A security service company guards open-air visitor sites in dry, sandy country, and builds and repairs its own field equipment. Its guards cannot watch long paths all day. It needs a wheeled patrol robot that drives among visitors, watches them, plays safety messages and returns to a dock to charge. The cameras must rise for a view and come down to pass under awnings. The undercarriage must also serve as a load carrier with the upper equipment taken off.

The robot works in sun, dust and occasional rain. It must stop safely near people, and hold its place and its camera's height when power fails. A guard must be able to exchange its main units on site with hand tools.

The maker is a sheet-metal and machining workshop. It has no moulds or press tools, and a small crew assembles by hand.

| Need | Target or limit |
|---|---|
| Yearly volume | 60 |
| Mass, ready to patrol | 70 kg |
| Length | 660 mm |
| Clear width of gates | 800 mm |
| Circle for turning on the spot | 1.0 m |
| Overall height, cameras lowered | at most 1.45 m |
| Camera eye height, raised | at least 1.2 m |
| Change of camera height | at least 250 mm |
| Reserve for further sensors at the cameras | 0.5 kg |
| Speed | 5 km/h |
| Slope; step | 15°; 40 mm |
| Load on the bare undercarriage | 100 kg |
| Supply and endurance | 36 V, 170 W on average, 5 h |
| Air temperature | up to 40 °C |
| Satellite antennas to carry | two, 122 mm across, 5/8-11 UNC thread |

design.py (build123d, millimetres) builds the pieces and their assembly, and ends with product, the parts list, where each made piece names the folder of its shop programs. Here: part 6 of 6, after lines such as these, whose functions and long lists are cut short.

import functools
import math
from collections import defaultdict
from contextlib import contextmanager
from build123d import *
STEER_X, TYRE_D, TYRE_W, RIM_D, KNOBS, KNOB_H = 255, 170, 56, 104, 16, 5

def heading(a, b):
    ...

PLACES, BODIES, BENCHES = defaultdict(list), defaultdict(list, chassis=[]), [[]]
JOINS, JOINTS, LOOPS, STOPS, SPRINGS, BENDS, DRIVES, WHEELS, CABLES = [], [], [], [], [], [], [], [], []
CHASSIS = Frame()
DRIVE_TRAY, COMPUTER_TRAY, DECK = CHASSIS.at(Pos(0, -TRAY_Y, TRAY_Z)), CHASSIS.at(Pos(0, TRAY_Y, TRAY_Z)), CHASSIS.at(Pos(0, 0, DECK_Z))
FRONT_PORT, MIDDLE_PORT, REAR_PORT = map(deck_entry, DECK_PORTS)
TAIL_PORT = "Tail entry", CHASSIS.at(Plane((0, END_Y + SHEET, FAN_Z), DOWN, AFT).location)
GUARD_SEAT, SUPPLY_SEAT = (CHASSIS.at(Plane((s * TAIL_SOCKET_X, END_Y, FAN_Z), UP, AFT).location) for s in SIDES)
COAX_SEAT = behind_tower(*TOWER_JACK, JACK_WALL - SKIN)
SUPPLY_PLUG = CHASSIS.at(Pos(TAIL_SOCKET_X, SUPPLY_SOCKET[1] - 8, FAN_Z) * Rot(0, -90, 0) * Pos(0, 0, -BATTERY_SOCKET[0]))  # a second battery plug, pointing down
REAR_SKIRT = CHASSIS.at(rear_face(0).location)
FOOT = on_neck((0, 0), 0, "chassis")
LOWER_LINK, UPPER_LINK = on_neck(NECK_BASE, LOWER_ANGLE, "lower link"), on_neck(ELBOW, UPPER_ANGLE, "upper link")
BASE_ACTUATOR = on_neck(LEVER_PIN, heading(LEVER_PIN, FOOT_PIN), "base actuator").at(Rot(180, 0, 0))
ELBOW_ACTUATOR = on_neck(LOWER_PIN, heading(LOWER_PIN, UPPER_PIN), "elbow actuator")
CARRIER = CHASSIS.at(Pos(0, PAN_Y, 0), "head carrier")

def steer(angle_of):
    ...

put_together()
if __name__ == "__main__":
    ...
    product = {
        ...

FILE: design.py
        # 36 V, 5 A on patrol, 85 A for seconds: battery (100 A fuse) > plug > main switch > supply plug and socket > power board (two single cores of 10 mm2),
        #   which feeds the contactors and, fused, the 12 V converter (10 A) and the charging receiver (20 A).
        # 36 V drive rail, 80 A at the most: two contactors in series (100 A) > power board > three wheel drivers (20 A each, their set limit and their fuse, 2.5 mm2: two hub motors
        #   at 15 N m and full speed, with brakes, Hall sensors and encoders in each wheel's lead) and the 24 V converter (20 A, fuse 25 A, 6 mm2).
        # 24 V, 29.2 of 30 A: converter (6 mm2) > fuse block > eight joint boards (3.2 A each, with CAN): six steering motors with their angle sensors, two neck actuators with their potentiometers;
        #   the six wheel brakes (2 A, and 0.5 A once open), through the safety controller's contacts; and, by the head's cable, the pan and tilt servos (0.8 A each, with CAN and their encoders).
        # 12 V, 12 of 15 A: converter > fuse block, with a fuse for each of: computer (navigation unit, dome camera, fans), router (lidar), safety controller (contactor coils, ultrasonic sensors),
        #   lamp driver (floodlights and marker lights, 1.7 A), amplifier (speaker), either display, and the head computer (1.3 A), which feeds the head's lamps, three cameras
        #   and, with 5 V, the depth camera, encodes their pictures and drives both aerials.
        # Slip ring and head plug: two ways each for 12 V, 24 V and CAN, two spare, and two Ethernet pairs from the head computer to the router.
        # Stop: both contacts of the stop button and both safety edges go to the safety controller. It drops both contactors, so that all sixteen drives are dead, takes the wheel drivers' torque off (STO),
        #   and opens the brakes' own feed, so that they close whatever the wheels feed back. It does not start again unless both mirror contacts have closed.
        # Speed: the controller counts the wheels' encoder pulses and stops the robot above a creep of 0.05 m/s, unless it goes ahead and the lidar's zone, 0.6 m beyond the bumper, is clear
        #   (from 1.39 m/s it stands after 0.43 m). From the creep it stands after 5.2 mm, within the stroke of either edge. An echo within 0.3 m of a side or rear sensor also holds it to the creep.
        #   A pressed edge lets it creep only away from that edge.
        "cables": CABLES,
        "order": BENCHES[0],
        "show": [
            {"move": {**steer(lambda side, station: 0), "neck base": -25, "neck elbow": 45}, "seconds": 1.5},
            {"move": {"roll": 600, "head pan": -50}, "seconds": 1.5},
            {"light": True, "seconds": 0.3},
            {"move": {"neck base": 4, "neck elbow": -15, "head pan": 70, "head tilt": 15}, "seconds": 2},
            {"move": {**steer(lambda side, station: round(side * heading((0, 0), (STEER_X, station)))), "head pan": 0, "head tilt": -30}, "seconds": 1.2},
        ],
        "spec": {"grams": 70000, "size": [660, None, None], "volts": 36, "watts": 170, "run_hours": 5},
    }
